We run small-batch assembly benches where people now load and hand over parts all day.
We need a table-mounted six-axis collaborative arm with padded covers and a two-finger gripper, to work beside them without a fence.

1. Volume is 150 a year. Works cost is to stay under €9,000 each, with no more than €100,000 of tooling at the start.
2. It carries 3 kg at the tool face, gripper included, and reaches at least 700 mm from its shoulder to that face.
3. It turns at least 150° each way on its foot; shoulder and elbow bend at least 100° each way. Foot and shoulder reach 80°/s, the wrist joints 140°/s. It repeats within ±0.2 mm at the tool face.
4. It weighs at most 25 kg with the gripper.
5. Our tables have four M8 threads, 160 mm apart across the front and 244 mm front to back. The foot stays within 360 x 300 mm.
6. The tool face follows ISO 9409-1-50-4-M6 and offers power and data.
7. It runs from our separate 48 V DC supply and draws at most 450 W. There is no control cabinet, and no cable outside the arm above its foot.
8. The links are soft to the touch, and contact with people can meet ISO/TS 15066. An emergency stop cuts drive power through two channels.
9. After a stop or a loss of power the arm stays where it is and keeps hold of the work. A trapped person can be freed without drive power.
10. The gripper takes parts up to 80 mm wide and presses with at least 20 N. It senses a part before it closes, and its fingertips change by hand.
11. It works in dry rooms, IP40.
12. A failed joint can be exchanged on site without losing its zero.

## Design

**What the stretched arm weighs on its shoulder**

The worst static case is the arm stretched level with work at the fingertips. The 3 kg includes a gripper of about 1.1 kg, so 1.9 kg of work hangs some 250 mm beyond the tool face. I choose link lengths of 291, 171, 139 and 174 mm, which give 775 mm of reach.

With estimated masses, the shoulder holds 9.81 x (2.5 x 0.15 + 4.3 x 0.36 + 2.4 x 0.57 + 1.85 x 0.685 + 0.6 x 0.76 + 1.1 x 0.86 + 1.9 x 1.025) = 78 N m. The same sum gives 39 N m at the elbow and 13 N m at the wrist. Rolling the forearm turns that 13 N m into a side load.

**One straight column**

From the foot outward the joints are roll, pitch, pitch, roll, pitch and roll. Links that lie side by side fold flatter, but they offset the load by a joint's length. For the shoulder that is 123 mm, and 144 N x 0.123 m = 18 N m of steady tilt. I lay each pitch joint across the arm's middle plane instead. The shoulder's bearing then sits about 25 mm from that plane, and this offset tilts it with under 4 N m.

The driven link is held on one side only, 40 mm from the plane. A fork would need a second bearing and would block the way for covers and cables.

**Six hollow joints in four sizes**

The cables must run inside, so every joint needs a hole through its middle. A frameless motor on a hollow strain wave reducer of 100:1 gives that without belts.

| Axis | Static load | Reducer rated / peak | Motor |
|---|---|---|---|
| Shoulder | 78 N m | 67 / 157 N m | 1.4 N m |
| Elbow | 39 N m | 40 / 82 N m | 0.75 N m |
| Forearm, wrist | 13 N m | 24 / 54 N m | 0.5 N m |
| Foot | acceleration only | 40 / 82 N m | 0.75 N m |
| Flange | 3 N m, for 3 kg held 100 mm off centre | 7.8 / 28 N m | 0.25 N m |

- **Motors:** at 70% efficiency the shoulder's motor gives 78 / 70 = 1.1 N m and the elbow's 0.56 N m.
- **Foot:** the stretched arm has about 5.4 kg m² of inertia, so 40 N m accelerates it at 7 rad/s², before the rotor's own inertia.
- **A smaller shoulder:** the elbow's reducer would hold about 70 of its 82 N m peak even at 700 mm reach, with little left to accelerate.
- **The chosen shoulder:** it runs a sixth over its rated torque when fully stretched, but below the 108 N m mean that the reducer bears. At 95°/s its input turns at 1,583 rpm, against the rated 2,000. Life in that one pose is (67/78)³ x 2000/1583 = 0.8 of nominal. Whether that is enough stays open: the buyer must say how often the arm works stretched.

Housings, rotor shafts and output flanges are turned from 7075 aluminium and drilled on a mill. Reducers, motors, brakes and encoders are bought. One encoder ring sits on the rotor and one on the output. Even 17 bits on the output resolve 2π / 131,072 x 775 = 0.04 mm.

**Holding still without power**

Five joints have spring-applied brakes on the motor's side. The shoulder's 1.8 N m becomes 180 N m at the link, against 78. The flange has none, to keep the hand short, so an off-centre load may turn the tool after a stop. It needs one too, to hold 3 N m. That lengthens the hand, and a longer collar must take up the difference, so that the wrist link can still share the forearm's covers.

Two relays in series, one for each stop channel, cut both the drive rail and the brake rail. While a button in the rear panel is held, a joint that is pushed lifts its brake without drive power. After a full loss of power nothing else would feed the brakes, so two 12 V batteries of 0.8 Ah stand in the base, in series. With the logic rail at its full 24 W and five brakes held at 2 W each, their 19 Wh last 19 / 34 = 0.56 hours.

Steel blocks and buffered pins stop the roll axes at 171°, and the pitch axes 2° past their range.

**Frames from plate and bar**

Castings would spend tooling money on 150 sets a year. Cheeks and decks are milled from 6061 plate and joined in an L by four M5 screws and two dowels.

The upper arm is a milled channel 60 mm wide. Its weakest section has an 8 mm floor and two walls of 6 x 14 mm, I = 267,000 mm⁴. Stress there is 78,000 x 30 / 267,000 = 9 MPa, and 18 MPa at the drive's peak. Stiffness decides this part, not strength. A 2 mm lid closes the channel's middle to a box, because the side load and the beam's offset twist it with about 19 N m.

The base column is turned from tube, with a 3 mm wall at its waist and a 70 mm hatch. At the hatch, the shoulder's peak torque gives about 13 MPa.

**Covers that pass each other**

A loose padded jacket would fold into the bends. Each link gets a stiff shell under skinned foam: 6 mm on the turned faces, 5 mm where links pass, and 4 mm at the wrist.

On one side of the middle plane the link ends in a round lobe. On the other it ends in a hollow lip, which the neighbour's lobe swings past with 5 to 7 mm of air at the inner edge. A round lobe keeps that gap constant through most of the swing. At the end of a range the necks close to about 2 mm at the shoulder and 1 mm or less at elbow and wrist. That nip is left to the foam and the controller's force limit. The stops must move in and the necks slim down until a finger's 25 mm stays open, still with 100° at shoulder and elbow.

The tooling budget settles the processes:

- **Lobe shells:** ABS, injection-moulded. Forearm and wrist link share one shape, so five moulds make six lobes.
- **Bell over the base:** a sixth injection mould.
- **Lip shells:** these have tabs that hook behind the lobe shells, which a two-part mould can't release. They are sintered in PA12 without tools.
- **Foam:** 24 simple moulds.

**Nine cores through the tubes**

Four power cores and five thin ones run from board to board through a tube in each of the first five joints. The sixth passes only the thin ones and a lead for keys in the collar. A slip ring costs more. The cores twist by ±170° over about 110 mm of tube in the foot, so their life must be tested before release. Ties and clips keep that twist off the plugs. The computer and power board stand in the base, and a drive board sits behind each motor but the last, whose board stands on the wrist's side plate.

**Fingers on two gears**

Parallel jaws need slides or linkages. Two pivoting fingers need only two meshing gears and a pinion. The gear motor's 4 N m gives 7.2 N m after the 2:1 step and losses, so each tip presses with 7.2 / (2 x 0.14) = 26 N. At friction 0.5 that carries 26 N on a thin part, against 18.6 N of work.

Pinion tooth force is 4 / 0.010 = 400 N, or 600 N at peak. Bending is then 600 / (8 x 1 x 0.32) = 234 MPa, which calls for case-hardened steel. The motor's own brake keeps the grip through a stop.

Each tip carries a distance sensor and plugs in on two pins. Their O-rings should hold about 30 N, still to be tested, against 9 N of hanging work per tip.

**Assembly and exchange**

1. Each joint is built, run and zeroed on the bench.
2. The base is built round the first joint. Frames and joints follow outward, with the harness threaded through.
3. The tool flange, link covers and gripper come last.

Diamond pins clock each joint to both its links, but their play still shifts a replacement's zero. A lobe comes off with two screws.

**Check against the brief**

1. Cost: not costed, and neither is the tooling. Shared covers, milled frames and sintered lips serve both, but the parts and all 30 moulds must be quoted before release.
2. Payload: met within peak torque, but the shoulder is a sixth over rated when stretched, and the elbow has only 1 N m left under its rating before the flange's brake is added. The motors' heat under the foam must still be worked out for that pose. Reach: met, 775 mm.
3. Range: met as drawn, 170° at the foot, 110° at the shoulder, 115° at the elbow. Whether the slimmer necks leave 100° at both once the stops move in is still to be checked. Speed: 95 and 165°/s by design, to be tested under load. Repeatability: to be tested.
4. Mass: rated 21.4 kg. My link estimates and the batteries add up to 23.3 kg. The 1.7 kg left must cover my errors and all that is still to be drawn, so 25 kg isn't shown until the finished model is added up and an arm weighed.
5. Table: met, with a foot of 322 x 272 mm.
6. Tool face: threads and pin hole met. The bore is met in size and is whole all round: the contact plate lies in its floor, in a recess 22 mm square, as one 29 mm square would leave only four arcs of about 46° to centre on. Outer centring missed, and spigots longer than 6 mm hit the contact plate. The tool flange needs a raised face with that outer ring, which also deepens the bore. Its M4 screws must move clear of the ring, and the gripper's base and plug must match it. Power and data: met, with 24 V and a CAN bus on that plate.
7. Cables and control: met. Power: lifting with shoulder, elbow and wrist at full speed takes about 250 W at the links, or 385 W at 65% efficiency. Logic, computer, brakes and gripper add 24 + 12 + 10 + 17 = 63 W. That makes 448 W before any acceleration, so 450 W isn't shown: the controller must cap the drives' power, to be tested.
8. Soft links: met; the fingers and gripper cap are hard. Two-channel stop: met in the circuit by the two relays, but the emergency stop that plugs into the rear socket isn't in the model yet, and the arm has no such button of its own. Contact forces: the foot alone can swing the tool face at 1.3 m/s, so a speed limit must be worked out from ISO/TS 15066, then tested.
9. Holding: met on five axes, missed on the flange with an off-centre load. Grip: met. Release: met for the arm's joints, as the batteries in the base feed the logic and brake rails through the release button after a full loss of power. The power board loads them before each start, and the arm doesn't start while they are flat. Nothing yet frees a hand caught in the gripper: the release must cover the servo's brake too.
10. Gripper: width and force met, 262 mm opening and 26 N. Sensing, by the distance sensor in each tip, and changing the tips by hand are still to be tested. The fingers lean at least 16° each on an 80 mm part. With the tool pointing down they then hold only 2 x 26 x (0.5 cos 16° - sin 16°) = 11 N at friction 0.5, so the full 1.9 kg would slip at that width. Even a thin part has a margin of only 26 / 18.6 = 1.4, where 2 is usual. Work that weighs more than half of what friction holds needs tips cut to its shape, with ledges under it. On an 80 mm part these pull on their O-rings with 26 sin 16° + 9.3 cos 16° = 16 N per tip, which the O-ring test must cover.
11. IP40: missed. The 6 mm gap between lobes admits a 1 mm wire, as does the gripper's open slot for the fingers. The holes in the wrist covers don't: a plain 4 mm hole would, so in the shell each is a sieve of seven 0.8 mm holes. These are drilled afterwards, as such fine holes sinter shut in the lip, and in the lobes they lie across the mould's pull. Felt can't follow the fingers, so a wall behind the gears must close off the gripper's inside. Felt must close every other gap that leads inside; its drag is to be tested, and whether it seals where the lobes pass the necks.
12. Joint exchange: missed. The clocking pins have 0.05 mm of play, which at the shoulder moves the tool face by up to 0.025 x (1/51 + 1/34.5) x 775 = 0.9 mm either way, against the ±0.2 mm that it must repeat. They need a fit without play. On the flange, moreover, the motor leads are soldered to the board on the wrist's side plate and must be unsoldered. Those leads, and the new brake's, need a plug.

**Still to be drawn**

The model that follows still lacks the flange's brake with its longer hand, the plug for the flange's leads, the slimmer necks with their stops moved in, the raised tool face, the felt, the wall in the gripper, the gripper's release, the emergency stop and the closer clocking pins. Its release waits for all of them.

design.py (build123d, millimetres) builds the pieces and their assembly, and ends with product, the parts list, where each made piece names the folder of its shop programs. Its other words: bodies: what moves as one, the first standing still; joins: how the copies of a body hold; joints: a tree, each at 0 in the pose drawn; couples: gears, screws, belts and cables; cables: drawn only; order: each copy with the way it comes from, and how far; show: about six seconds of the product at work; stands: false if it is held, hung or bolted down; mounted: what a wall, door or bench holds; yearly: how many are made in a year; spec: the ratings, loads, sizes and flows of such a product; drives: what moves each axis; tools: tool points with their payload; tolerances: datums, sizes and fits that matter, by piece. Part 1 of 5:

FILE: design.py
"""Six-axis collaborative arm with padded covers, its controller in the base, and a two-finger gripper."""
import math
from collections import defaultdict
from types import SimpleNamespace as Sizes

from build123d import *


# ---------------------------------------------------------------- axes
SEAM_1 = 231  # table to the seam of axis 1
TURRET = 136  # seam 1 to the shoulder axis
UPPER_ARM = 291  # shoulder to elbow
ELBOW_LINK = 171  # elbow to the seam of axis 4
FOREARM = 139  # seam 4 to the wrist axis
WRIST_LINK = 174  # wrist axis to the tool face
POSE = dict(base=0, shoulder=10, elbow=65, forearm=0, wrist=61, flange=0)  # from the upright column; pitch leans forward
RANGE = dict(base=170, shoulder=110, elbow=115, forearm=170, wrist=115, flange=170)  # each way from upright
SPEED = dict(base=95, shoulder=95, elbow=120, forearm=165, wrist=165, flange=165)
RATIO = 100

# ---------------------------------------------------------------- threads and fits
PITCH = {2.5: 0.45, 3: 0.5, 4: 0.7, 5: 0.8, 6: 1.0, 8: 1.25}
CLEARANCE = {2.5: 2.9, 3: 3.4, 4: 4.5, 5: 5.5, 8: 9}
CAP_HEAD = {3: 5.5, 4: 7, 5: 8.5, 8: 13}
COUNTERBORE = {3: 6, 4: 8, 5: 10}
KEY = {3: 2.5, 4: 3, 5: 4, 8: 6}
SCREW_LENGTHS = (6, 8, 10, 12, 14, 16, 18, 20, 22, 25, 30, 35, 40)
TAPPING_PILOT = 2.3
PILOT_PLAY = 0.03  # off the diameter of each spigot
GLUE_GAP = 0.05  # on the diameter of each bonded seat
LEAD_IN = 0.5
DOWEL_POSITION = 0.02  # the zone within which paired dowel holes are reamed
DOWEL, PRESS = 4, 0.02  # a dowel's hole is that much smaller on the side that holds it, and that much larger in a deck
BOARD_THICK = 1.6
CLOCK_PIN = Sizes(d=4, shank=6, head=4)  # a diamond pin beside a pilot: the part goes on in one way only, and keeps its zero

# ---------------------------------------------------------------- joint modules
# Each has its origin on the seat of the reducer's flange, with the output toward +z.
# Its zero is set on the bench, between the clocking pins of its housing and of its output flange.
OUTPUT_FLANGE = 6  # thickness
SPIGOT = 3  # height of the pilots at both ends of a module
OUTPUT_PILOT = 26
OUTPUT_PROUD, OUTPUT_RIM = 3, 2  # the reducer's output stands out of its case; wall and depth of the flange's rim round it
FLANGE_SCREW, FLANGE_SCREW_INSET = (2.5, 10), 3.5  # two keep the output flange on its module, that far inside the output's edge
HOUSING_WALL = 2.5
HOUSING_FLANGE = 7
REGISTER = 1  # depth of the recesses that centre the brake on the housing, and the encoder on the brake
ABUTMENT = 1  # height and length of the shoulder on which the inner ring of the rotor's bearing stands
BEARING_LIP, BEARING_FLOAT = 1, 0.5  # the housing's lip behind that bearing, and the gap to it: the reducer locates the rotor, and the outer ring slides
REDUCER_SCREWS, SEAL_GRAMS = 12, 2
MOUNT_SCREWS = 8
TUBE_SEAT, TUBE_STEP = 4, 1  # depth of the cable tube in the output flange; its journal is that much thinner
BOARD_SPACER, SPACER_FLATS, SPACER_STUD = 8, {3: 5.5, 4: 7}, 6
READER_ANGLE, LEAD_ANGLE, LEAD_HOLE = 30, 180, 4.5
ENCODER_RING, ENCODER_GAP, READER_WEB = 4.5, 0.5, 4.5  # a ring's thickness, its air gap, and the reader between both rings
RING_PILOT, RING_CIRCLE, RING_SCREW, HUB_BORE = 22, 28, (2.5, 8), 19  # the motor's ring on the hub of the brake
READER_THREAD = 8  # in the brake's back
BRAKE_DISC = Sizes(front=1.7, thick=2.6)  # front: behind the brake's seat
BRAKE_SPLINE = Sizes(count=6, wide=4, deep=1.5, length=5.3, play=0.1)  # the disc slides along its hub on these
# The drive board, in its own plane: the harness plugs look toward -y, which lies along the link
DRIVE_BOARD, DRIVE_BOARD_HOLE, DRIVE_BOARD_CIRCLE, DRIVE_BOARD_ANGLES = 62, 16, 52, (60, 210, 330)
POWER_PLUG = Sizes(x=5.7, mouth=-28.7, pegs=-24.1, level=3.7, length=8, height=17.5)  # Micro-Fit 43045-0400; its plug stands that far out; the upright one, plugged
CONTROL_PLUG = Sizes(x=14.3, y=-17.6, socket=6, height=8)  # JST PH, five poles, upright
MOTOR_PADS, BRAKE_PADS = [(x, 27.3) for x in (-4.8, 0, 4.8)], [(x, 27) for x in (-9.5, 9.5)]
ENCODER_PLUG, KEY_PLUG = (-29, 0, -1.5), (-29, -3, 3)  # their mouths, at the edge
CABLE_PLATE = Sizes(thick=1.5, wide=5, band=-8, tongue=16, tie=-12.5, slot=(1.8, 3.4))  # a bridge over the board, on which the harness is tied
TIE = Sizes(wide=2.5, thick=1, head=(4.4, 3.6), inside=(7, 3.6))  # inside: the harness that it closes on
EDGE_BUSH = Sizes(wall=1, tight=0.06, length=6, rim=17, slit=1.5)  # in the mouth of an output flange
STOP_MARGIN = 2  # degrees from the end of a pitch axis's range to its stop
BOARD_TURN = Rot(0, 0, -90) * Rot(180, 0, 0)  # of a drive board on its module
SHEAR_PIN = Sizes(d=4, length=18, in_block=3, play=0.08)  # through housing, reducer and stop block; play: in the reducer, which its pilot centres
SEAM_RING_WEB, SEAM_RING_WALL, SEAM_RING_LAP = 2, 1.5, 8


def joint_size(**sizes):
    """A joint module's catalogue sizes, and the levels that follow from them. Its stop is a block with a tooth on the housing, and a pin in a buffer on the output."""
    j = Sizes(**sizes)
    j.rotor_front = j.input_end - 1.5
    j.stack_back = j.rotor_front - 2 - j.stack
    j.wall_front = j.stack_back - j.winding - 1
    j.back = j.wall_front - j.back_wall
    j.mount = j.back + SPIGOT
    j.bearing_back = j.back + BEARING_LIP + BEARING_FLOAT
    j.brake_back = j.back - j.brake_length
    j.reader_thick = READER_WEB + (ENCODER_RING + ENCODER_GAP) * bool(j.brake)
    j.reader_back = j.brake_back - j.reader_thick
    j.board_front = j.reader_back - BOARD_SPACER
    j.link_face = j.output_face + OUTPUT_FLANGE
    j.rotor_screw_seat = j.input_end + 4 - j.rotor_screw
    j.rotor_end = j.back if j.brake else j.back + ENCODER_GAP + ENCODER_RING
    j.register = j.brake - 2 if j.brake else j.reader
    j.journal = j.tube - TUBE_STEP
    j.stop_foot = j.stop_height - j.pin_out
    j.stop_screw_seat = max(j.stop_foot - j.screw - 0.3, 1.5)
    return j


ENCODER = dict(tube=18, tube_bore=14, tube_bearing=(17, 23, 4), tube_bearing_name=6703, motor_ring=44, output_ring=32, reader=60, reader_circle=DRIVE_BOARD_CIRCLE)  # of axes 1 to 5
SIZE_14 = joint_size(
    size=14, rated=7.8, peak=28, flange=74, flange_thick=7, circle=64, screw=3, screws=8, body=54, depth=26, output_face=19, bore=14, shaft=18,
    output=45, output_circle=34, output_screw=3, output_screws=8, input=27, input_circle=20.5, input_end=-32.5, reducer_grams=(483, 142, 74),
    stator=50, stack=8, winding=4, air_gap=35, rotor_bore=26, rim=1.6, motor_torque=0.25, motor_grams=(40, 43, 33),
    back_wall=3.5, bearing=None, brake=None, brake_length=0, lead_radius=20, rotor_screw=20, mount_screw=4,
    seal=(24, 3), tube=13, tube_bore=9, tube_bearing=(12, 18, 4), tube_bearing_name=6701, motor_ring=32, output_ring=26, reader=48, reader_circle=40,
    stop_height=9.5, tooth=4, pin=4, pin_length=10, pin_out=4.5, buffer=6)
SIZE_17 = joint_size(
    size=17, rated=24, peak=54, flange=84, flange_thick=7, circle=74, screw=3, screws=REDUCER_SCREWS, body=64, depth=28.5, output_face=20, bore=19, shaft=24,
    output=54, output_circle=40, output_screw=3, output_screws=12, input=32, input_circle=25.5, input_end=-35.5, reducer_grams=(680, 200, 120),
    stator=60, stack=10, winding=4.5, air_gap=43, rotor_bore=33, rim=1.8, motor_torque=0.5, motor_grams=(68, 70, 54),
    back_wall=6, bearing=(30, 37, 4), bearing_name=6706, brake=62, brake_length=13, brake_circle=52, brake_torque=0.5, brake_grams=(140, 6, 24), lead_radius=25.5, rotor_screw=35, mount_screw=4,
    seal=(32, 4), stop_height=16.5, tooth=4, pin=5, pin_length=20, pin_out=10, buffer=7.5, **ENCODER)
SIZE_20 = joint_size(
    size=20, rated=40, peak=82, flange=95, flange_thick=8, circle=84, screw=3, screws=REDUCER_SCREWS, body=74, depth=25.5, output_face=19, bore=21, shaft=26,
    output=62, output_circle=46, output_screw=4, output_screws=8, input=34, input_circle=27.5, input_end=-31.5, reducer_grams=(938, 276, 120),
    stator=70, stack=10, winding=5, air_gap=51, rotor_bore=40, rim=2, motor_torque=0.75, motor_grams=(89, 103, 72),
    back_wall=6, bearing=(35, 44, 5), bearing_name=6707, brake=72, brake_length=14, brake_circle=62, brake_torque=1.0, brake_grams=(210, 10, 35), lead_radius=29, rotor_screw=35, mount_screw=4,
    seal=(34, 4), stop_height=14.5, tooth=4, pin=6, pin_length=22, pin_out=9, buffer=9, **ENCODER)
SIZE_25 = joint_size(
    size=25, rated=67, peak=157, flange=115, flange_thick=9, circle=102, screw=4, screws=REDUCER_SCREWS, body=90, depth=27.5, output_face=21, bore=29, shaft=35,
    output=76, output_circle=57, output_screw=4, output_screws=12, input=42, input_circle=35.5, input_end=-33.5, reducer_grams=(1428, 420, 200),
    stator=85, stack=13, winding=5.5, air_gap=63, rotor_bore=51, rim=2.2, motor_torque=1.4, motor_grams=(164, 168, 120),
    back_wall=7, bearing=(45, 55, 6), bearing_name=6709, brake=84, brake_length=15, brake_circle=74, brake_torque=1.8, brake_grams=(320, 11, 54), lead_radius=34, rotor_screw=40, mount_screw=5,
    seal=(42, 4), stop_height=17.5, tooth=8, pin=8, pin_length=28, pin_out=11, buffer=11, **ENCODER)
MODULE = dict(base=SIZE_20, shoulder=SIZE_25, elbow=SIZE_20, forearm=SIZE_17, wrist=SIZE_17, flange=SIZE_14)

# ---------------------------------------------------------------- link frames
# Each end of a link has its origin on the pitch axis: x runs along that axis into the link's own lobe, z along the link.
DRIVEN_FACE = 40  # middle plane to the face by which a link sits on a pitch module's output
FRAME_SCREW, FRAME_SCREW_DEPTH, FRAME_DOWEL = 5, 13, 16
TOOL_FLANGE = 7  # thickness over the output flange of axis 6
SEAT_1 = 229  # the roll modules' seats: above the table, from the elbow, from the wrist axis
SEAT_4 = 191
SEAT_6 = WRIST_LINK - TOOL_FLANGE - SIZE_14.link_face


def pitch_seat(j):
    return j.link_face - DRIVEN_FACE


def cheek_eye(f):
    """The outer face and the radius of a cheek's round end."""
    return f.cheek + f.eye, f.pitch.flange / 2 + 1


# cheek: its inner face and thickness; eye: its thickness round the module; half: half its width; window: from, to, width
# deck: the deck's far face and thickness; clip: where the harness is held
TURRET_FRAME = Sizes(link="turret", axes=("shoulder", "base"), pitch=SIZE_25, roll=SIZE_20, cheek=pitch_seat(SIZE_25) - SIZE_25.mount, thick=16, eye=16, half=45, window=(62, 84, 40), clip=55,
                     deck=SEAM_1 + TURRET - SEAT_1 - SIZE_20.link_face, deck_thick=13, deck_half=48, on_output=True)
ELBOW_FRAME = Sizes(link="elbow link", axes=("elbow", "forearm"), pitch=SIZE_20, roll=SIZE_17, cheek=pitch_seat(SIZE_20) - SIZE_20.mount, thick=14, eye=14, half=36, window=(54, 106, 30), clip=None,
                    deck=SEAT_4 + SIZE_17.mount, deck_thick=10, deck_half=43, on_output=False)
FOREARM_FRAME = Sizes(link="forearm", axes=("wrist", "forearm"), pitch=SIZE_17, roll=SIZE_17, cheek=pitch_seat(SIZE_17) - SIZE_17.mount, thick=12, eye=8.5, half=34, window=(53, 66, 26), clip=49,
                      deck=ELBOW_LINK + FOREARM - SEAT_4 - SIZE_17.link_face, deck_thick=10, deck_half=38, on_output=True)
WRIST_FRAME = Sizes(link="wrist link", axes=("wrist", "flange"), pitch=SIZE_17, roll=SIZE_14, cheek=DRIVEN_FACE, thick=12, eye=12, half=32, window=(46, 63, 40), clip=41,
                    deck=SEAT_6 + SIZE_14.mount, deck_thick=10, deck_half=38, on_output=False)
BEAM = Sizes(half=30, inner=28, outer=62, wall=6, floor=3.5, end_floor=8, room=4, lid=2, lid_from=72, lid_to=228, lid_screws=5, radius=8, clips=(74, 226))
EYE_STEP = 38.5  # from the axis to where the forearm's cheek thickens
WRIST_HOLES = Sizes(d=12, radius=31, angles=(104, 134, 196, 226, 256, 284))  # they lighten the wrist's cheek
CLIP = Sizes(wide=10, band=1.2, screw=4, offset=10, post=20, stud=8)  # nylon P-clip, and the spacer under it on a cheek
HARNESS, TOOL_LEAD, CLIP_LEGS = 6, 4, 2 * CLIP.band + 0.2  # the clips' bores, and the height of their screw's seat
WRIST_BOARD_ANGLE = 105  # the drive board of axis 6 stands on the wrist cheek

# ---------------------------------------------------------------- covers
PAD, PAD_END, LINER, BAND = 6, 5, 2, 2.5  # foam on the turned face and at a seam; the shell under it, and where it shows
BAND_LINER = 1.5  # the shell under the padded band of a link
LOBE_GAP, COVER_GAP, SEAM_GAP = 3, 0.8, 3.5  # middle plane to a lobe; between two halves; each side of a roll seam
LOBE_EDGE, DRAFT = 2, 1  # the round on a lobe's edge; degrees
LOBE_SECTIONS = ((0, 0), (57, 0.48), (114, 1.25))  # across a lobe, and how far its outline has gone from inner to outer
COVER_SCREW_X, COVER_SCREW, COVER_BOSS, COVER_TAB = 12, 2.5, 11, 3
COVER_SCREW_HOLE = 5  # in a band
RIB = Sizes(angles=(-90, -45, 0, 45, 90), tip=1, draft=0.5, foot=6, lap=5, play=0.3)  # in each lobe, from its nose; foot: on the eye's face; lap: over its rim
INSERT = (3.5, 4)  # for the cover screws
WRIST_VENTS = Sizes(x=(20, 54), angle=253, radius=70, d=4, depth=10)  # two holes in the nose of the wrist lobe
LIP_VENT = Sizes(z=115, d=4)  # a hole in the middle of the forearm's lip
VENT_SIEVE = Sizes(d=0.8, circle=3, count=6)  # what the shells have under each of these holes, with one more in the middle
LEAD_NOTCH = 14  # in the edge of the wrist's lip, before the mouth of the cable tube of axis 6
SEAM_RING = dict(base=155, forearm=117, flange=117)
# A link's skin is a vase cut by a keyhole. vase, lip_vase: (z, radius). inner, outer: the lobe's radius, then its neck as (z, half width).
# lip: the hollow's depth, then (z, half width). screw: z of the cover screws. tab: x, z and y of the screw into the frame. eye: what the ribs sit on; band: the foam on the keyhole
TURRET_SKIN = Sizes(
    end=TURRET - SEAM_GAP, ring=SEAM_RING["base"], band=5, screw=92, tab=(26, 106.5, TURRET_FRAME.deck_half), eye=cheek_eye(TURRET_FRAME),
    vase=[(-90, 82), (-62, 98), (-35, 108), (0, 112), (36, 109), (69, 98), (86, 93), (104, 91), (120, 91)],
    lip_vase=[(60, 86), (74, 91), (88, 92), (104, 91), (120, 91)],
    inner=(83, [(42, 70), (72, 59), (94, 65), (114, 83), (123, 105)]), outer=(64, [(34, 61), (64, 58), (92, 62), (114, 81), (123, 105)]),
    lip=(88, [(85, 22), (80, 41), (86, 53), (98, 65), (114, 83), (123, 105)]))
SHOULDER_SKIN = Sizes(
    end=UPPER_ARM / 2 - 0.2, ring=None, band=5, screw=99, tab=(45, 99, BEAM.half), eye=(BEAM.outer, SIZE_25.flange / 2),
    vase=[(-90, 84), (-62, 100), (-35, 109), (0, 113), (31, 109), (64, 97), (97, 86), (122, 82), (136, 81)],
    lip_vase=[(60, 76), (76, 84), (90, 87), (104, 85), (122, 82), (136, 81)],
    inner=(83, [(42, 70), (73, 57), (99, 64), (126, 79), (138, 100)]), outer=(64, [(34, 59), (66, 55), (97, 60), (126, 78), (138, 100)]),
    lip=(89, [(86, 22), (81, 40), (87, 52), (102, 63), (126, 79), (138, 100)]))
UPPER_ELBOW_SKIN = Sizes(
    end=UPPER_ARM / 2 - 0.2, ring=None, band=5, screw=93, tab=(45, 93, BEAM.half), eye=(BEAM.outer, SIZE_20.flange / 2),
    vase=[(-90, 78), (-62, 97), (-35, 108), (0, 112), (29, 108), (62, 97), (95, 88), (122, 82), (136, 81)],
    lip_vase=[(50, 79), (66, 87), (80, 90), (98, 87), (122, 82), (136, 81)],
    inner=(71, [(35, 60), (67, 48), (96, 58), (119, 79), (129, 100)]), outer=(62, [(32, 57), (66, 48), (96, 57), (119, 78), (129, 100)]),
    lip=(78, [(76, 19), (72, 34), (80, 45), (97, 59), (119, 79), (129, 100)]))
ELBOW_SKIN = Sizes(
    end=ELBOW_LINK - SEAM_GAP, ring=SEAM_RING["forearm"], band=5, screw=106, tab=(26, 128.5, ELBOW_FRAME.deck_half), eye=cheek_eye(ELBOW_FRAME),
    vase=[(-90, 78), (-62, 97), (-35, 108), (0, 112), (37, 108), (70, 98), (104, 85), (137, 77), (152, 75)],
    lip_vase=[(50, 80), (66, 88), (82, 89), (104, 84), (137, 77), (152, 75)],
    inner=(71, [(36, 61), (72, 48), (108, 55), (134, 73), (144, 95)]), outer=(62, [(32, 55), (70, 47), (106, 53), (134, 73), (144, 95)]),
    lip=(77, [(75, 18), (71, 32), (80, 43), (106, 53), (134, 73), (144, 95)]))
WRIST_SKIN = Sizes(
    end=FOREARM - SEAM_GAP, ring=SEAM_RING["flange"], band=4, screw=88, tab=(26, 88, FOREARM_FRAME.deck_half), eye=cheek_eye(WRIST_FRAME),
    vase=[(-90, 74), (-62, 92), (-35, 103), (0, 107), (41, 102), (74, 90), (98, 79), (114, 75), (123, 74)],
    lip_vase=[(50, 70), (66, 78), (80, 81), (98, 77), (114, 75), (123, 74)],
    inner=(68, [(34, 58), (64, 45), (92, 53), (115, 71), (124, 95)]), outer=(61, [(30, 55), (62, 45), (90, 51), (115, 71), (124, 95)]),
    lip=(73, [(71, 18), (67, 32), (74, 42), (93, 53), (115, 71), (124, 95)]))

# ---------------------------------------------------------------- base
BELL = Sizes(end=SEAM_1 - SEAM_GAP, ring=SEAM_RING["base"], foot=9, flat=112, panel=4,
             vase=[(0, 161), (30, 160), (62, 158), (94, 151), (127, 137), (160, 118), (193, 101), (212, 94)])
ARCH = [(0, 166), (43, 157), (80, 131), (106, 92), (116, 48), (117, 9)]  # half width and height of both panels
BELL_SCREW_LOW = 33
PANEL_SCREWS = [(-52, BELL_SCREW_LOW), (52, BELL_SCREW_LOW)]
REAR_TOP_SCREW = (0, 159)
PANEL_TAB = Sizes(screw=171, face=96, thick=8, wide=16, root=152)  # behind the screw above the front arch
BUTTON_HEIGHT, BUTTON_HOLE, BUTTON_HEAD, BUTTON_LENGTH, BUTTON_TABS, BUTTON_LENS = 103, 22, 25, 30, 7, 7  # start button, 22 mm panel hole
REAR_PANEL, SOCKET_LENGTH = 2, 18
RELEASE_BUTTON = (45, 108)  # x and z in the rear panel
REAR_SOCKETS = {"Supply socket": (45, 62, 20), "Stop socket": (0, 62, 16), "Network socket": (-45, 62, 16)}  # x, z, hole
BASE_PLATE = Sizes(thick=8, radius=150, flat=110, ear=14, bolt=8, bolt_length=20, washer=1.6, bolts=(160, 244))
COLUMN = Sizes(outside=122, waist=108, bore=102, end=12, circle=112, screws=8, seat=1, window=24, window_z=136, hatch=70, hatch_z=105)
BASE_DECK = Sizes(top=SEAT_1 + SIZE_20.mount, thick=10, outside=126, ear=98, ear_width=16)
BELL_BRACKET = Sizes(x=150, thick=3, width=16, foot=24, height=33, hole=16)
BELL_DIMPLE, PANEL_BOSS = 9, (12, 4)  # the width of the dimple round each screw; width and thickness of the tab for the rear panel's top screw
POWER_BOARD = Sizes(
    x=99, outline=[(-35, 55), (-35, -92), (9, -92), (35, -55), (35, 55)], holes=[(-31, 51), (-31, -18), (-31, -88), (4, -88), (31, -32), (31, 51)],
    plugs=dict(supply=(-9, 46), right_battery=(13, 46), left_battery=(-22, 36), stop=(30, 19), release=(15, -69), start=(-30, -45), computer=(-24, -56), power=(-5, -71), control=(5.5, -77), chopper=(-28, -73)))
BRAKE_RESISTOR = Sizes(y=90, size=(49, 15, 15), feet=(40, 21.4), foot=2.5, length=70)  # before and behind the column
RELEASE_BATTERY = Sizes(x=91, y=70, size=(54, 23, 46), feet=(28, 18), foot=2.5, lead=36)  # one behind each board; lead: the height at which its lead runs
COMPUTER = Sizes(x=-99, size=(72, 100), holes=(64, 92), plug=(12, -40, 7))

# The face is flat out to the collar, without the standard's outer centring
TOOL = Sizes(outside=107, skirt=99, height=19, pilot=78, pilot_depth=1.5, bore=31.5, circle=50, thread=6, pin=6, screw_circle=68, gripper_circle=90, relief=(6.6, 4.5))  # relief: under the threads
TOOL_SOCKET = Sizes(square=22, corner=3, key=7, play=0.2, thick=1, potting=8)  # the recess in the centring bore's floor, one corner rounder than the rest; 6 of the bore stay free
COLLAR = Sizes(outside=148, height=31.5, screw_z=-13, screw_angle=90, seam=(0.8, 0.6))  # the seam lies opposite the screw: wide, deep
COLLAR_KEYS = Sizes(angles=(160, 190, 220), d=12, wide=16, z=-17, thick=1, lead=157.5, way=3)  # under the pad: hand guiding, gripper, store a pose; their lead's way

# ---------------------------------------------------------------- gripper: z from the tool face, fingers open along x
GRIPPER_SKIN = Sizes(end=-1, ring=105, vase=[(-165, 16), (-156, 32), (-140, 48), (-125, 60), (-106, 72), (-88, 79), (-62, 81), (-30, 78)])  # from the nose back
GRIPPER_CAP = [(-115, 40), (-112, 52), (-102, 63), (-85, 71), (-60, 75), (-30, 75)]
GRIPPER_TOP, GRIPPER_TOP_ANGLE = 27, 10  # the white top: its height at the tool face, and its slope
CAP_GAP, CAP_MAGNET, MAGNET = 3, (38, 62), (8, 3)
SLOT_HALF, SLOT_END = 20, 104
GRIPPER_BASE = Sizes(outside=104, thick=6, spigot=5.5, plug=24, plug_screw=19, holes=18, hole_circle=78)
GRIPPER_PLATE = Sizes(inner=13, thick=6, half=32, nose=138, screws=(-27, -17, 17, 27), window=(14, 38, 26), top_window=(20, 76, 32))
GUARD = Sizes(d=5, length=24, z=133.5)  # a pin that keeps fingertips out of the gears' nip
GRIPPER_COVER_SCREWS, NOSE_SCREW = ((22, 46), (22, 86)), (7, 131)
GRIPPER_BOARD = Sizes(z=40, size=(60, 46), holes=(52, 38), servo_plug=(10, -10), finger_plug=10)  # the fingers' plugs look out of both sides, that far before the middle
FINGER_PIVOT, FINGER_OPEN, FINGER_RANGE = (20, 118), 7, 60
GEAR = Sizes(module=1, teeth=40, pinion=20, width=8, backlash=0.08, shaft=8, pin=3, pin_radius=9, hub=17, journal=14, line=246, holes=6.5, hole_radius=12.5)  # line: from the right gear to the pinion
SPRING_PIN = 20  # two join a gear to its jaw
PINION_KEY = Sizes(wide=2, long=16, in_shaft=1.2, in_hub=1)  # DIN 6885 A
SERVO = Sizes(size=(34, 58, 40), shaft_from_end=13, screws=(26, 48), torque=4, rpm=20)
SERVO_BRAKE = Sizes(d=20, length=16, level=-29)  # on the far end of the servo's motor; level: from the mounting face
BUSH = Sizes(wall=1, flange=3.5, thick=1, play=0.05)  # flange: its width beyond the bore
FINGER_THICK, TIP_THICK, FINGER_HUB, FINGER_EDGE = 23.8, 15, 14, 2
JAW_OUTLINE = [(14, 0), (22, 26), (20, 58), (20, 88), (-6, 88), (-6, 26), (-14, 0)]
TIP_OUTLINE = [(20, 88), (19, 110), (-13, 140), (-20, 140), (-20, 117), (-6, 96), (-6, 88)]
JAW_END, TIP_HOLE, CHANGER_HOLE = 88, (5, 107, 6), (5, 4, 5)  # the changer's holes: across, deep, from the joint
TIP_PIN = Sizes(x=7, y=6.5, d=3.5, out=14, root=12, groove=1.9, groove_wide=1.7, groove_z=-10, cord=1.2, socket=6, socket_length=16, plug=4,
                relief=4.05, catch=-9.6)  # the O-ring opens out behind a step in its socket, and keeps the tip on with some 30 N
TIP_SENSOR, JAW_CHIP = (4, 8, 10, 130), (3, 10, 10, 64)  # deep, wide, long, and where along the finger
FINGER_LEAD, LEAD_BORE = ((15, 8, -8), (-3, 4, 59)), 2.6  # the way through the jaw to its chip, from the hub's outer side
FINGER_LOOP = Sizes(x=45, z=70, bend=14)  # each finger's lead runs out round the gears in a slack loop

UP, DOWN = (Align.CENTER, Align.CENTER, Align.MIN), (Align.CENTER, Align.CENTER, Align.MAX)


# ================================================================ features
def polar(radius, degrees):
    return radius * math.cos(math.radians(degrees)), radius * math.sin(math.radians(degrees))


def bolt_circle(diameter, count, start=0):
    return [polar(diameter / 2, start + k * 360 / count) for k in range(count)]


def corners(width, height, x=0, y=0):
    return [(x + a * width / 2, y + b * height / 2) for a, b in ((-1, -1), (1, -1), (1, 1), (-1, 1))]


def facing(origin, way):
    """A place whose z looks that way, out of a face."""
    return Plane(origin, z_dir=way).location


def drill(d, depth):
    """A hole down from each current location."""
    Cylinder(d / 2, depth, align=DOWN, mode=Mode.SUBTRACT)


def blind_thread(d, depth):
    drill(d, depth)
    drill(d - PITCH[d], depth + 3 * PITCH[d])


def countersink(d, above=0):
    with Locations((0, 0, above)):
        Cone(d / 2, 1.12 * d + 0.1 + above, 0.62 * d + 0.1 + above, align=DOWN, mode=Mode.SUBTRACT)


def chamfered(points):
    """(radius, z) along a turned outline; a third number is the chamfer at that corner. The outline starts and ends on an end face."""
    out = []
    for k, (r, z, *size) in enumerate(points):
        if not size:
            out.append((r, z))
            continue
        for near in (k - 1, k + 1):
            if 0 <= near < len(points):
                way = (Vector(*points[near][:2]) - Vector(r, z)).normalized()
                out.append((round(r + way.X * size[0], 4), round(z + way.Y * size[0], 4)))
            else:
                out.append((r - size[0], z))
    return out


def outline(outside, inside):
    """The outside and the bore of a turned piece, each from +z to -z, with their chamfers."""
    return chamfered(outside), [(-r, z) for r, z in chamfered([(-r, *rest) for r, *rest in inside])]


def half_section(outside, inside):
    return Face(Wire.make_polygon([(r, 0, z) for r, z in (*outside, *reversed(inside))]))


def ring(outside, inside, low, high):
    with BuildPart() as part:
        revolve(half_section([(outside / 2, high), (outside / 2, low)], [(inside / 2, high), (inside / 2, low)]), Axis.Z)
    return part.part


def block(x, y, z):
    """A box between two values on each axis."""
    return Solid.make_box(abs(x[1] - x[0]), abs(y[1] - y[0]), abs(z[1] - z[0]), Plane((min(x), min(y), min(z))))


def rod(d, start, end):
    way = Vector(end) - Vector(start)
    return Solid.make_cylinder(d / 2, way.length, Plane(start, z_dir=way))


# ================================================================ covers
# A link's cover is a shell under two cushions: the pad on its turned face, and the band on its keyhole, where the links pass each other.
def beside(curve, inset, count):
    """Evenly spaced points that lie inset to the left of a flat curve."""
    spots = [(curve.position_at(k / count), curve.tangent_at(k / count)) for k in range(count + 1)]
    return [(p.X - inset * t.Y, p.Y + inset * t.X) for p, t in spots]


def smooth(points):
    return Edge.make_spline([Vector(*p) for p in points], parameters=list(range(len(points))))


def vase(rows, end, inset=0, edge=PAD_END, past=0):
    """A body of revolution about z through rows, with a round edge at its end. An inset one ends where that edge begins, or runs past it."""
    neck = rows[-1][1] - (rows[-2][1] - rows[-1][1]) * (end - edge - rows[-1][0]) / (rows[-1][0] - rows[-2][0]) / 2
    curve = Edge.make_spline([Vector(r, z) for z, r in (*rows, (end - edge, round(neck)))])
    points = [(r, 0, z) for r, z in beside(curve, inset, 18)]
    last = (points[-1][0], 0, end - edge + past) if not past else points[-1]
    edges = [smooth([*points[:-1], last])]
    if past:
        edges.append(Edge.make_line(last, last := (last[0], 0, end - edge + past)))
    elif not inset:
        middle = (last[0] - edge * (1 - math.sqrt(0.5)), 0, last[2] + edge * math.sqrt(0.5))
        edges.append(Edge.make_three_point_arc(last, middle, last := (last[0] - edge, 0, end)))
    edges += Wire.make_polygon([last, (0, 0, last[2]), (0, 0, points[0][2]), points[0]], close=False).edges()
    return Solid.revolve(Face(Wire(edges)), 360, Axis.Z).rotate(Axis.Z, 90)


def layers(skin, rows, turn=0):
    """A cover's outside, the room under its pad, and the room inside its shell."""
    if skin.ring:
        bodies = vase(rows, skin.end), vase(rows, skin.end, PAD), vase(rows, skin.end, PAD + LINER, past=1)
    else:
        bodies = vase(rows, skin.end, edge=1), vase(rows, skin.end, PAD, 1, past=4), vase(rows, skin.end, PAD + LINER, 1, past=6)
    return [body.rotate(Axis.Z, turn) for body in bodies]


def seam_bore(skin):
    return [rod(skin.ring + 3, (0, 0, skin.end - PAD_END - 3), (0, 0, skin.end + 30))] if skin.ring else []


def across(half):
    """The curve through (z, half width), on both sides."""
    return Edge.make_spline([Vector(-w, z) for z, w in half[:0:-1]] + [Vector(w, z) for z, w in half])


def keyhole(half, x, inset):
    """That curve as an outline across x, closed beyond the vase."""
    points, far = [(x, y, z) for y, z in beside(across(half), inset, 44)], 130 - inset
    return Wire([smooth(points), *Wire.make_polygon([points[-1], (x, far, 2 * far), (x, -far, 2 * far), points[0]], close=False).edges()])


def drafted(depth):
    return depth * math.tan(math.radians(DRAFT))


def between(rows, at):
    (a, low), (b, high) = next(pair for pair in zip(rows, rows[1:]) if pair[1][0] >= at or pair[1] == rows[-1])
    return low + (high - low) * (at - a) / (b - a)


def lobe_rows(skin, x):
    """A lobe's outline, that far from its inner face."""
    inner, outer = ([(-z, w) for z, w in (polar(radius, a) for a in (0, 30, 60, 90))] + neck for radius, neck in (skin.inner, skin.outer))
    t = between(LOBE_SECTIONS, x)
    return [(a + (c - a) * t, b + (d - b) * t) for (a, b), (c, d) in zip(inner, outer)]


def lobe_key(skin, inset):
    start = LOBE_GAP - bool(inset)
    key = Solid.make_loft([keyhole(lobe_rows(skin, x), start + x, inset + drafted(x)) for x, _ in LOBE_SECTIONS])
    return key if inset else key.fillet(LOBE_EDGE, [e for e in key.edges().filter_by(GeomType.BSPLINE) if abs(e.center().X - start) < 0.01 and e.length > 300])


def lip_key(skin, inset):
    half, start = [(skin.lip[0], 0), *skin.lip[1]], LOBE_GAP - COVER_GAP + bool(inset)
    return Solid.make_loft([keyhole(half, start, inset), keyhole(half, start - 115, inset + 2)])


def cover_key(skin, side, inset):
    return (lobe_key if side > 0 else lip_key)(skin, inset)


def cover_parts(skin, side):
    """For the lobe (side 1) or the lip (-1): outside, room under the pad, room in the shell, keyhole, and the room under the band."""
    return *layers(skin, skin.vase if side > 0 else skin.lip_vase, side * 90), cover_key(skin, side, 0), cover_key(skin, side, skin.band)


def parting(side):
    return LOBE_GAP if side > 0 else LOBE_GAP - COVER_GAP


def pad(outside, under, inner_key, cuts, x, side):
    with BuildPart() as part:
        add(outside)
        add([under, *cuts], mode=Mode.SUBTRACT)
        add(inner_key, mode=Mode.INTERSECT)
        split(bisect_by=Plane.YZ.offset(x), keep=Keep.TOP if side > 0 else Keep.BOTTOM)
    return part.part


def link_pad(skin, side):
    outside, under, _, _, inner_key = cover_parts(skin, side)
    return pad(outside, under, inner_key, seam_bore(skin), parting(side), side)


def cover_screws(skin):
    """Both seats on the shell, looking square out of the lobe's neck."""
    curve = across(lobe_rows(skin, COVER_SCREW_X - LOBE_GAP))
    y, z, _ = min((curve.position_at(k / 1000) for k in range(500, 1000)), key=lambda p: abs(p.Y - skin.screw))
    neck = lobe_key(skin, skin.band).faces().sort_by_distance((COVER_SCREW_X, y, z))[0]
    at = neck.closest_points((COVER_SCREW_X, y, z))[0]
    out = neck.normal_at(at)
    return [facing((at.X, s * at.Y, at.Z), (out.X, s * out.Y, out.Z)) * Pos(0, 0, 0.05) for s in (-1, 1)]


def lobe_ribs(skin):
    """They step over the rim of the frame's eye, and take a push or a knock on the lobe to it."""
    (face, rim), top = (size + RIB.play for size in skin.eye), 120
    low, foot = face - RIB.lap, rim - RIB.foot
    root = RIB.tip / 2 + (top - low) * math.tan(math.radians(RIB.draft))
    side = [(low, 100), (low, rim + LEAD_IN), (face, rim), (face, foot), (top, foot - drafted(top - face)), (top, 100)]
    step = Solid.extrude(Face(Wire.make_polygon([(x, -2, -r) for x, r in side])), (0, 4, 0))
    wedge = Solid.extrude(Face(Wire.make_polygon([(low, -RIB.tip / 2), (top, -root), (top, root), (low, RIB.tip / 2)])), (0, 0, -100))
    return [(step & wedge).rotate(Axis.X, angle) for angle in RIB.angles]


def lead_notch():
    """The leads to the tool pass through the lip's shell and band here."""
    depth = WRIST_SKIN.lip[0]
    return rod(LEAD_NOTCH, (parting(-1), 0, depth - 2), (parting(-1), 0, depth + WRIST_SKIN.band + BAND_LINER + 2))


def band_bodies(skin, side):
    """A cover's outside, and the room under its band."""
    outside, _, _, key, room = cover_parts(skin, side)
    return outside & key, room.fuse(lead_notch()) if skin is WRIST_SKIN and side < 0 else room


def link_band(skin, side):
    outside, room = band_bodies(skin, side)
    with BuildPart() as band:
        add(outside)
        add(room, mode=Mode.SUBTRACT)
        if side > 0:
            with Locations(cover_screws(skin)):
                Cylinder(COVER_SCREW_HOLE / 2, 4 * skin.band, mode=Mode.SUBTRACT)
            for at in lobe_vents(skin):
                with Locations(at):
                    drill(WRIST_VENTS.d, WRIST_VENTS.depth)
    return band.part


def shell_bodies(skin, side):
    """A shell's outside, which pad and band are bonded to, and the room in it."""
    _, under, room, _, key = cover_parts(skin, side)
    outside = (under & key).split(Plane.YZ.offset(parting(side)), Keep.TOP if side > 0 else Keep.BOTTOM)
    return outside if skin.ring else outside.split(Plane.XY.offset(skin.end), Keep.BOTTOM), room & cover_key(skin, side, skin.band + BAND_LINER)


def lobe_vents(skin):
    y, z = polar(WRIST_VENTS.radius, WRIST_VENTS.angle)
    return [facing((x, y, z), (0, y, z)) for x in WRIST_VENTS.x if skin is WRIST_SKIN]


def vent_sieve(depth):
    """It keeps a 1 mm wire out. Its holes are drilled once the shell is moulded or sintered."""
    with Locations((0, 0), *bolt_circle(VENT_SIEVE.circle, VENT_SIEVE.count)):
        drill(VENT_SIEVE.d, depth)


def lobe_crown(skin):
    return max(r for _, r in skin.vase) - PAD - 0.2


def lobe_bodies(skin):
    """Its crown has a flat for the sprue, under the pad."""
    outside, room = shell_bodies(skin, 1)
    return outside.cut(block((lobe_crown(skin), 150), (-50, 50), (-50, 50))), room


def lobe_shell(skin):
    outside, room = lobe_bodies(skin)
    with BuildPart() as shell:
        add(outside)
        add(room.cut(*lobe_ribs(skin)), mode=Mode.SUBTRACT)
        with Locations(cover_screws(skin)):
            drill(CLEARANCE[COVER_SCREW], BAND_LINER + 1)
        for at in lobe_vents(skin):
            with Locations(at):
                vent_sieve(WRIST_VENTS.depth + skin.band)
    return shell.part


def lip_shell(skin):
    """Its two tabs are screwed to the frame, and keep the lobe on."""
    (outside, room), in_lobe = shell_bodies(skin, -1), lobe_key(skin, skin.band + BAND_LINER)
    (tab_x, tab_z, tab_y), edge = skin.tab, parting(-1)
    low, high = skin.screw - 3, min(skin.screw + 11, tab_z + 8)
    tongue, tongue_y = (skin.end - 10.5, skin.end - 5.5), skin.lip_vase[-1][1] - PAD - LINER - 1.5
    roots = [block((-6, 10), (s * tab_y, s * 100), (low, high)) for s in (-1, 1)]
    roots += [block((-8, 10), (s * (tongue_y - 2.5), s * 100), tongue) for s in (-1, 1)]
    with BuildPart() as shell:
        add(outside)
        add(room.cut(*roots), mode=Mode.SUBTRACT)
        for s, screw_at in zip((-1, 1), cover_screws(skin)):
            boss = block((edge, COVER_SCREW_X + 5), (s * tab_y, s * 100), (low, high))
            tab = block((COVER_SCREW_X - 6, tab_x + 6), (s * tab_y, s * (tab_y + COVER_TAB)), (min(low, tab_z - 5), max(high, tab_z + 5)))
            add(boss.fuse(tab) & in_lobe)
            add(block((edge, edge + 6), (s * (tongue_y - 2.5), s * tongue_y), tongue))
            with Locations(screw_at):
                drill(INSERT[0], BAND_LINER + INSERT[1] + 1.5)
            with Locations(facing((tab_x, s * (tab_y + COVER_TAB), tab_z), (0, s, 0))):
                drill(CLEARANCE[3], COVER_TAB)
        if skin is WRIST_SKIN:  # the stop of axis 4 passes here
            add(rod(SIZE_17.flange + 2, (0, 0, FOREARM_FRAME.deck), (0, 0, skin.end)), mode=Mode.SUBTRACT)
            with Locations(lip_vent()):
                vent_sieve(2 * PAD)
            add(lead_notch(), mode=Mode.SUBTRACT)
    return shell.part


def lip_vent():
    return facing((-between(WRIST_SKIN.lip_vase, LIP_VENT.z) - 1, 0, LIP_VENT.z), (-1, 0, 0))


def make_turret_lobe_shell():
    return lobe_shell(TURRET_SKIN)


def make_turret_lobe_pad():
    return link_pad(TURRET_SKIN, 1)


def make_turret_lobe_band():
    return link_band(TURRET_SKIN, 1)


def make_turret_lip_shell():
    return lip_shell(TURRET_SKIN)


def make_turret_lip_pad():
    return link_pad(TURRET_SKIN, -1)


def make_turret_lip_band():
    return link_band(TURRET_SKIN, -1)


def make_shoulder_lobe_shell():
    return lobe_shell(SHOULDER_SKIN)


def make_shoulder_lobe_pad():
    return link_pad(SHOULDER_SKIN, 1)


def make_shoulder_lobe_band():
    return link_band(SHOULDER_SKIN, 1)


def make_shoulder_lip_shell():
    return lip_shell(SHOULDER_SKIN)


def make_shoulder_lip_pad():
    return link_pad(SHOULDER_SKIN, -1)


def make_shoulder_lip_band():
    return link_band(SHOULDER_SKIN, -1)


def make_upper_elbow_lobe_shell():
    return lobe_shell(UPPER_ELBOW_SKIN)


def make_upper_elbow_lobe_pad():
    return link_pad(UPPER_ELBOW_SKIN, 1)


def make_upper_elbow_lobe_band():
    return link_band(UPPER_ELBOW_SKIN, 1)


def make_upper_elbow_lip_shell():
    return lip_shell(UPPER_ELBOW_SKIN)


def make_upper_elbow_lip_pad():
    return link_pad(UPPER_ELBOW_SKIN, -1)


def make_upper_elbow_lip_band():
    return link_band(UPPER_ELBOW_SKIN, -1)


def make_elbow_lobe_shell():
    return lobe_shell(ELBOW_SKIN)


def make_elbow_lobe_pad():
    return link_pad(ELBOW_SKIN, 1)


def make_elbow_lobe_band():
    return link_band(ELBOW_SKIN, 1)


def make_elbow_lip_shell():
    return lip_shell(ELBOW_SKIN)


def make_elbow_lip_pad():
    return link_pad(ELBOW_SKIN, -1)


def make_elbow_lip_band():
    return link_band(ELBOW_SKIN, -1)


def make_wrist_lobe_shell():
    return lobe_shell(WRIST_SKIN)


def make_wrist_lobe_pad():
    return link_pad(WRIST_SKIN, 1)


def make_wrist_lobe_band():
    return link_band(WRIST_SKIN, 1)


def make_wrist_lip_shell():
    return lip_shell(WRIST_SKIN)


def make_wrist_lip_pad():
    return link_pad(WRIST_SKIN, -1)


def make_forearm_lip_pad():
    with BuildPart() as part:
        add(make_wrist_lip_pad())
        with Locations(lip_vent()):
            drill(LIP_VENT.d, 2 * PAD)
    return part.part


def make_wrist_lip_band():
    return link_band(WRIST_SKIN, -1)


# ---------------------------------------------------------------- bell, panels and collar
def arch(inset, y):
    """The panels' outline, as a solid between two values of y."""
    points = beside(Edge.make_spline([Vector(*p) for p in ARCH[:0:-1]] + [Vector(-w, z) for w, z in ARCH]), inset, 20)
    (first, _), (last, _) = points[0], points[-1]
    points = [(first, y[0], BELL.foot), *[(x, y[0], z) for x, z in points[1:-1]], (last, y[0], BELL.foot)]
    below = BELL.foot if inset else -1
    sides = Wire.make_polygon([points[-1], *([(last, y[0], below), (first, y[0], below)] if not inset else []), points[0]], close=False)
    return Solid.extrude(Face(Wire([smooth(points), *sides.edges()])), (0, y[1] - y[0], 0))


BELL_SCREWS = ((BELL_SCREW_LOW, BELL_BRACKET.x), (BASE_DECK.top - BASE_DECK.thick / 2, BASE_DECK.ear))  # height, and the face that each goes into
BELL_SEATS = [facing((s * (x + BAND), 0, z), (s, 0, 0)) for s in (1, -1) for z, x in BELL_SCREWS] + [facing((0, -PANEL_TAB.face - BAND, PANEL_TAB.screw), (0, -1, 0))]
REAR_SEAT = facing((REAR_TOP_SCREW[0], BELL.flat - BELL.panel, REAR_TOP_SCREW[1]), (0, 1, 0))


def bell_parts():
    """The bell's outside and the room under its pad, flattened at front and back; the room in its shell; and the arch through the pad."""
    outside, under, room = layers(BELL, BELL.vase)
    flats = [block((-200, 200), (-flat, flat), (BELL.foot - k, 300)) for k, flat in enumerate((BELL.flat, BELL.flat - BELL.panel))]
    return outside & flats[0], under & flats[1], room, arch(0, (-130, 130))


def bell_screw_ways():
    return [seat * rod(COUNTERBORE[3], (0, 0, 0), (0, 0, 30)) for seat in BELL_SEATS]


def make_bell_pad():
    outside, under, _, opening = bell_parts()
    with BuildPart() as part:
        add(outside)
        add([under, opening, *seam_bore(BELL), *bell_screw_ways()], mode=Mode.SUBTRACT)
    return part.part


def upright(seat, half, back):
    """A drafted prism that rises from half its width below a screw's seat, and runs from back behind it out through the bell."""
    high, lean = 45, RIB.draft / DRAFT
    foot, top = ([(-back - lean * drafted(z), s * (half + drafted(z + half)), z) for s in (-1, 1)] for z in (-half, high))
    return Plane(seat.position, x_dir=Plane(seat).z_dir, z_dir=(0, 0, 1)).location * Solid.extrude(Face(Wire.make_polygon([*foot, *top[::-1]])), (30, 0, 0))


def bell_bodies():
    """The shell's outside and the room in it. Each screw lies in a dimple that opens upward."""
    (_, under, room, _), half, (wide, thick) = bell_parts(), BELL_DIMPLE / 2, PANEL_BOSS
    bosses = [upright(seat, half + LINER, BAND - 0.05) for seat in BELL_SEATS] + [upright(REAR_SEAT, wide / 2, thick)]
    return under.cut(*[upright(seat, half, 0) for seat in BELL_SEATS]), room.cut(*bosses)


def make_bell_shell():
    """Open behind both panels."""
    outside, room = bell_bodies()
    with BuildPart() as shell:
        add(outside)
        add(room, mode=Mode.SUBTRACT)
        with Locations(BELL_SEATS):
            Cylinder(CLEARANCE[3] / 2, 3 * BAND, mode=Mode.SUBTRACT)
        with Locations(REAR_SEAT):
            drill(INSERT[0], PANEL_BOSS[1] + 1)
        split(bisect_by=Plane.XY.offset(BELL.foot))
    return shell.part


def make_front_panel():
    """Its tab hooks under the bell's rim, and the panel swings in."""
    t, top = PANEL_TAB, ARCH[0][1]
    across, back = (-t.wide / 2, t.wide / 2), t.thick - t.face
    with BuildPart() as panel:
        add(arch(0.4, (-BELL.flat, BELL.panel - BELL.flat)))
        add([block(across, (BELL.panel - BELL.flat, back), (t.root, t.root + 6)), block(across, (1 - t.face, back), (t.root, top)), block(across, (-t.face, back), (top, 2 * t.screw - top))])
        with Locations(facing((0, -t.face, t.screw), (0, -1, 0))):
            drill(TAPPING_PILOT, t.thick)
        with Locations([facing((x, -BELL.flat, z), (0, -1, 0)) for x, z in PANEL_SCREWS]):
            CounterBoreHole(CLEARANCE[3] / 2, COUNTERBORE[3] / 2, 2, BELL.panel)
        with Locations(facing((0, -BELL.flat, BUTTON_HEIGHT), (0, -1, 0))):
            drill(BUTTON_HOLE + 0.3, BELL.panel)
    return panel.part

def make_connector_panel():
    half = [(w - 3, z) for w, z in (ARCH[-1], ARCH[-2])]
    with BuildPart() as panel:
        with BuildSketch():
            with BuildLine():
                Polyline(half[1], half[0], (-half[0][0], half[0][1]), (-half[1][0], half[1][1]))
                ThreePointArc((-half[1][0], half[1][1]), (0, ARCH[0][1] - 2), half[1])
            make_face()
            for places, d in ((PANEL_SCREWS, 3), (REAR_TOP_SCREW, COVER_SCREW)):
                with Locations(places):
                    Circle(CLEARANCE[d] / 2, mode=Mode.SUBTRACT)
            for x, z, d in (*REAR_SOCKETS.values(), (*RELEASE_BUTTON, BUTTON_HOLE)):
                with Locations((-x, z)):
                    Circle(d / 2 + 0.15, mode=Mode.SUBTRACT)
        extrude(amount=REAR_PANEL)
    return panel.part


def collar_screw(radius):
    return facing((*polar(radius, COLLAR.screw_angle), COLLAR.screw_z), (*polar(1, COLLAR.screw_angle), 0))


def collar_body(inset):
    with BuildPart() as body:
        with Locations((0, 0, -min(inset, PAD_END))):
            Cylinder(COLLAR.outside / 2 - inset, COLLAR.height - min(inset, PAD_END), align=DOWN)
        if not inset:
            fillet(body.edges().filter_by(GeomType.CIRCLE).sort_by(Axis.Z)[-1], PAD_END)
            fillet(body.edges().filter_by(GeomType.CIRCLE).sort_by(Axis.Z)[0], 3)
            wide, deep = COLLAR.seam
            add(Rot(0, 0, COLLAR.screw_angle) * block((-COLLAR.outside, deep - COLLAR.outside / 2), (-wide / 2, wide / 2), (-COLLAR.height, 0)), mode=Mode.SUBTRACT)
    return body.part


def collar_key_strip(play=0):
    """It lies in the shell's face, under the pad."""
    k, radius = COLLAR_KEYS, COLLAR.outside / 2 - PAD
    past, half = math.degrees((k.wide / 2 + play) / radius), k.wide / 2 + play
    section = half_section([(radius + play, k.z + half), (radius + play, k.z - half)], [(radius - k.thick, k.z + half), (radius - k.thick, k.z - half)])
    return Solid.revolve(section, k.angles[-1] - k.angles[0] + 2 * past, Axis.Z).rotate(Axis.Z, k.angles[0] - past)


KEY_LEAD_Z = -TOOL_FLANGE - TOOL.pilot_depth - COLLAR_KEYS.way / 2 - 1


def key_lead_way(radius):
    return facing((*polar(radius, COLLAR_KEYS.lead), KEY_LEAD_Z), (*polar(1, COLLAR_KEYS.lead), 0))


def make_collar_pad():
    with BuildPart() as part:
        add(collar_body(0))
        add(collar_body(PAD), mode=Mode.SUBTRACT)
        drill(TOOL.outside + 0.6, PAD_END)
        with Locations(collar_screw(COLLAR.outside / 2)):
            drill(COUNTERBORE[3], PAD + 1)
    return part.part


def make_collar_shell():
    radius, hub = COLLAR.outside / 2 - PAD, TOOL.outside / 2 + 0.2
    with BuildPart() as shell:
        revolve(half_section([(radius, -PAD_END), (radius, -COLLAR.height)],
                             [(hub, -PAD_END), (hub, -TOOL.height), (hub + BAND, -TOOL.height), (hub + BAND, -PAD_END - LINER), (radius - LINER, -PAD_END - LINER), (radius - LINER, -COLLAR.height)]), Axis.Z)
        with Locations(collar_screw(radius - 1)):
            Cylinder(COVER_BOSS / 2 - 0.5, radius - hub - 2, align=DOWN)
        with Locations(collar_screw(radius)):
            CounterBoreHole(CLEARANCE[3] / 2, COUNTERBORE[3] / 2, radius - hub - BAND, radius - hub + 1)
        add(collar_key_strip(0.2), mode=Mode.SUBTRACT)
        with Locations(key_lead_way(radius)):
            drill(COLLAR_KEYS.way, radius - hub + 1)
    return shell.part


# ================================================================ joint modules
def housing_outline(j):
    front, rear, stator = j.body / 2 + HOUSING_WALL, j.stator / 2 + HOUSING_WALL, (j.stator + GLUE_GAP) / 2
    outside = [(j.flange / 2, 0, LEAD_IN), (j.flange / 2, -HOUSING_FLANGE), (front, -HOUSING_FLANGE), (front, -j.depth - 4), (rear, -j.depth - 4),
               (rear, j.mount + HOUSING_FLANGE), (j.flange / 2, j.mount + HOUSING_FLANGE), (j.flange / 2, j.mount, LEAD_IN),
               ((j.body - PILOT_PLAY) / 2, j.mount), ((j.body - PILOT_PLAY) / 2, j.back - REGISTER, LEAD_IN)]
    inside = [(j.body / 2, 0, LEAD_IN), (j.body / 2, -j.depth - 1), (stator, -j.depth - 1, LEAD_IN), (stator, j.stack_back),
              (j.stator / 2 - j.rim + 0.8, j.stack_back), (j.stator / 2 - j.rim + 0.8, j.wall_front)]
    if j.bearing:
        seat = (j.bearing[1] + PILOT_PLAY) / 2
        inside += [(seat, j.wall_front, LEAD_IN), (seat, j.back + BEARING_LIP), (seat - 1, j.back + BEARING_LIP), (seat - 1, j.back)]
    else:
        inside += [(j.motor_ring / 2 + ENCODER_GAP, j.wall_front), (j.motor_ring / 2 + ENCODER_GAP, j.back)]
    return outline(outside, inside + [(j.register / 2, j.back), (j.register / 2, j.back - REGISTER, 0.3)])


def reducer_holes(j):
    return bolt_circle(j.circle, j.screws, 180 / j.screws)


def mount_holes(j):
    return bolt_circle(j.circle, MOUNT_SCREWS, 180 / MOUNT_SCREWS)


def reader_holes(j):
    return bolt_circle(j.reader_circle, 3, READER_ANGLE)


def brake_holes(j):
    """On axis 6, which has no brake, the encoder's reader takes its place."""
    return bolt_circle(j.brake_circle, 3) if j.brake else reader_holes(j)


def housing_pin(j):
    """The shear pin in the housing's front flange, and the clocking pin in its rear one."""
    return j.circle / 2, 0


def output_pin(j):
    return polar(j.output / 2 - FLANGE_SCREW_INSET, 180 / j.output_screws) if j.brake else (TOOL.screw_circle / 2, 0)


def flange_screws(j):
    return bolt_circle(j.output - 2 * FLANGE_SCREW_INSET, 2, 90 + 180 / j.output_screws)


def housing(j):
    with BuildPart() as part:
        revolve(half_section(*housing_outline(j)), Axis.Z)
        with Locations(reducer_holes(j)):
            drill(j.screw, HOUSING_FLANGE)
        with Locations([(*p, j.mount + HOUSING_FLANGE) for p in mount_holes(j)]):
            drill(j.mount_screw, HOUSING_FLANGE)
        with Locations([(*p, j.wall_front) for p in brake_holes(j)]):
            drill(3, j.back_wall)
        with Locations((*polar(j.lead_radius, LEAD_ANGLE), j.wall_front)):
            drill(LEAD_HOLE, j.back_wall)
        with Locations([(*housing_pin(j), z) for z in (0, j.mount + HOUSING_FLANGE)]):
            drill(CLOCK_PIN.d - PRESS, HOUSING_FLANGE)
    return part.part


def rotor_shaft_outline(j):
    collar, seat, front = max(j.input + 5, j.rotor_bore + 2) / 2, (j.rotor_bore - PILOT_PLAY) / 2, j.input_end + 3.5
    outside = [(collar, front, 0.3), (collar, j.rotor_front), (seat, j.rotor_front)]
    if j.bearing:
        journal, shoulder = (j.bearing[0] - PILOT_PLAY) / 2, j.bearing_back + j.bearing[2]
        step = j.bearing[0] / 2 + ABUTMENT
        outside += [(seat, shoulder + ABUTMENT, 0.3), (step, shoulder + ABUTMENT), (step, shoulder), (journal, shoulder), (journal, j.rotor_end, 0.3)]
    else:
        outside += [(seat, j.rotor_end, 0.3)]
    return outline(outside, [(j.input / 2, front, LEAD_IN), (j.input / 2, j.input_end), (j.bore / 2, j.input_end), (j.bore / 2, j.rotor_end)])


def rotor_shaft(j):
    with BuildPart() as part:
        revolve(half_section(*rotor_shaft_outline(j)), Axis.Z)
        with Locations([(*p, j.input_end) for p in bolt_circle(j.input_circle, 3)]):
            drill(3.2, j.input_end - j.rotor_end)
    return part.part


def output_flange_outline(j):
    """A rim centres it on the outside of the reducer's output. Axis 6 carries the tool flange by its edge."""
    face, rim, low, (seat, _) = j.output_face, j.output / 2 + OUTPUT_RIM, j.output_face - OUTPUT_RIM, tube_ends(j)
    if j.brake:
        top, pilot = j.link_face + SPIGOT, (OUTPUT_PILOT - PILOT_PLAY) / 2
        outside = [(pilot, top, LEAD_IN), (pilot, j.link_face), (rim, j.link_face, LEAD_IN), (rim, low, 0.3)]
    else:
        top, pilot = j.link_face, (TOOL.pilot - PILOT_PLAY) / 2
        outside = [(pilot, top, LEAD_IN), (pilot, face), (rim, face), (rim, low, 0.3)]
    tube, clear = (j.tube + GLUE_GAP) / 2, j.shaft / 2 + 0.5
    return outline(outside, [(j.tube_bore / 2, top, 0.8), (j.tube_bore / 2, seat), (tube, seat), (tube, face + 1.5, 0.3), (clear, face + 1.5), (clear, face), (j.output / 2, face), (j.output / 2, low, 0.3)])


def tube_ends(j):
    return j.output_face + 1.5 + TUBE_SEAT - (0 if j.brake else 1), j.reader_back - ENCODER_GAP - ENCODER_RING - 0.5


def key_lead_groove():
    """In the output flange of axis 6, between two screws: its ends, and its floor."""
    return [polar(radius, COLLAR_KEYS.lead) for radius in (0, TOOL.pilot / 2 + COLLAR_KEYS.way)], SIZE_14.link_face - COLLAR_KEYS.way - 0.5


def tool_flange_screws():
    return bolt_circle(TOOL.screw_circle, 4, 22.5)


def tool_threads():
    return bolt_circle(TOOL.circle, 4, 45)
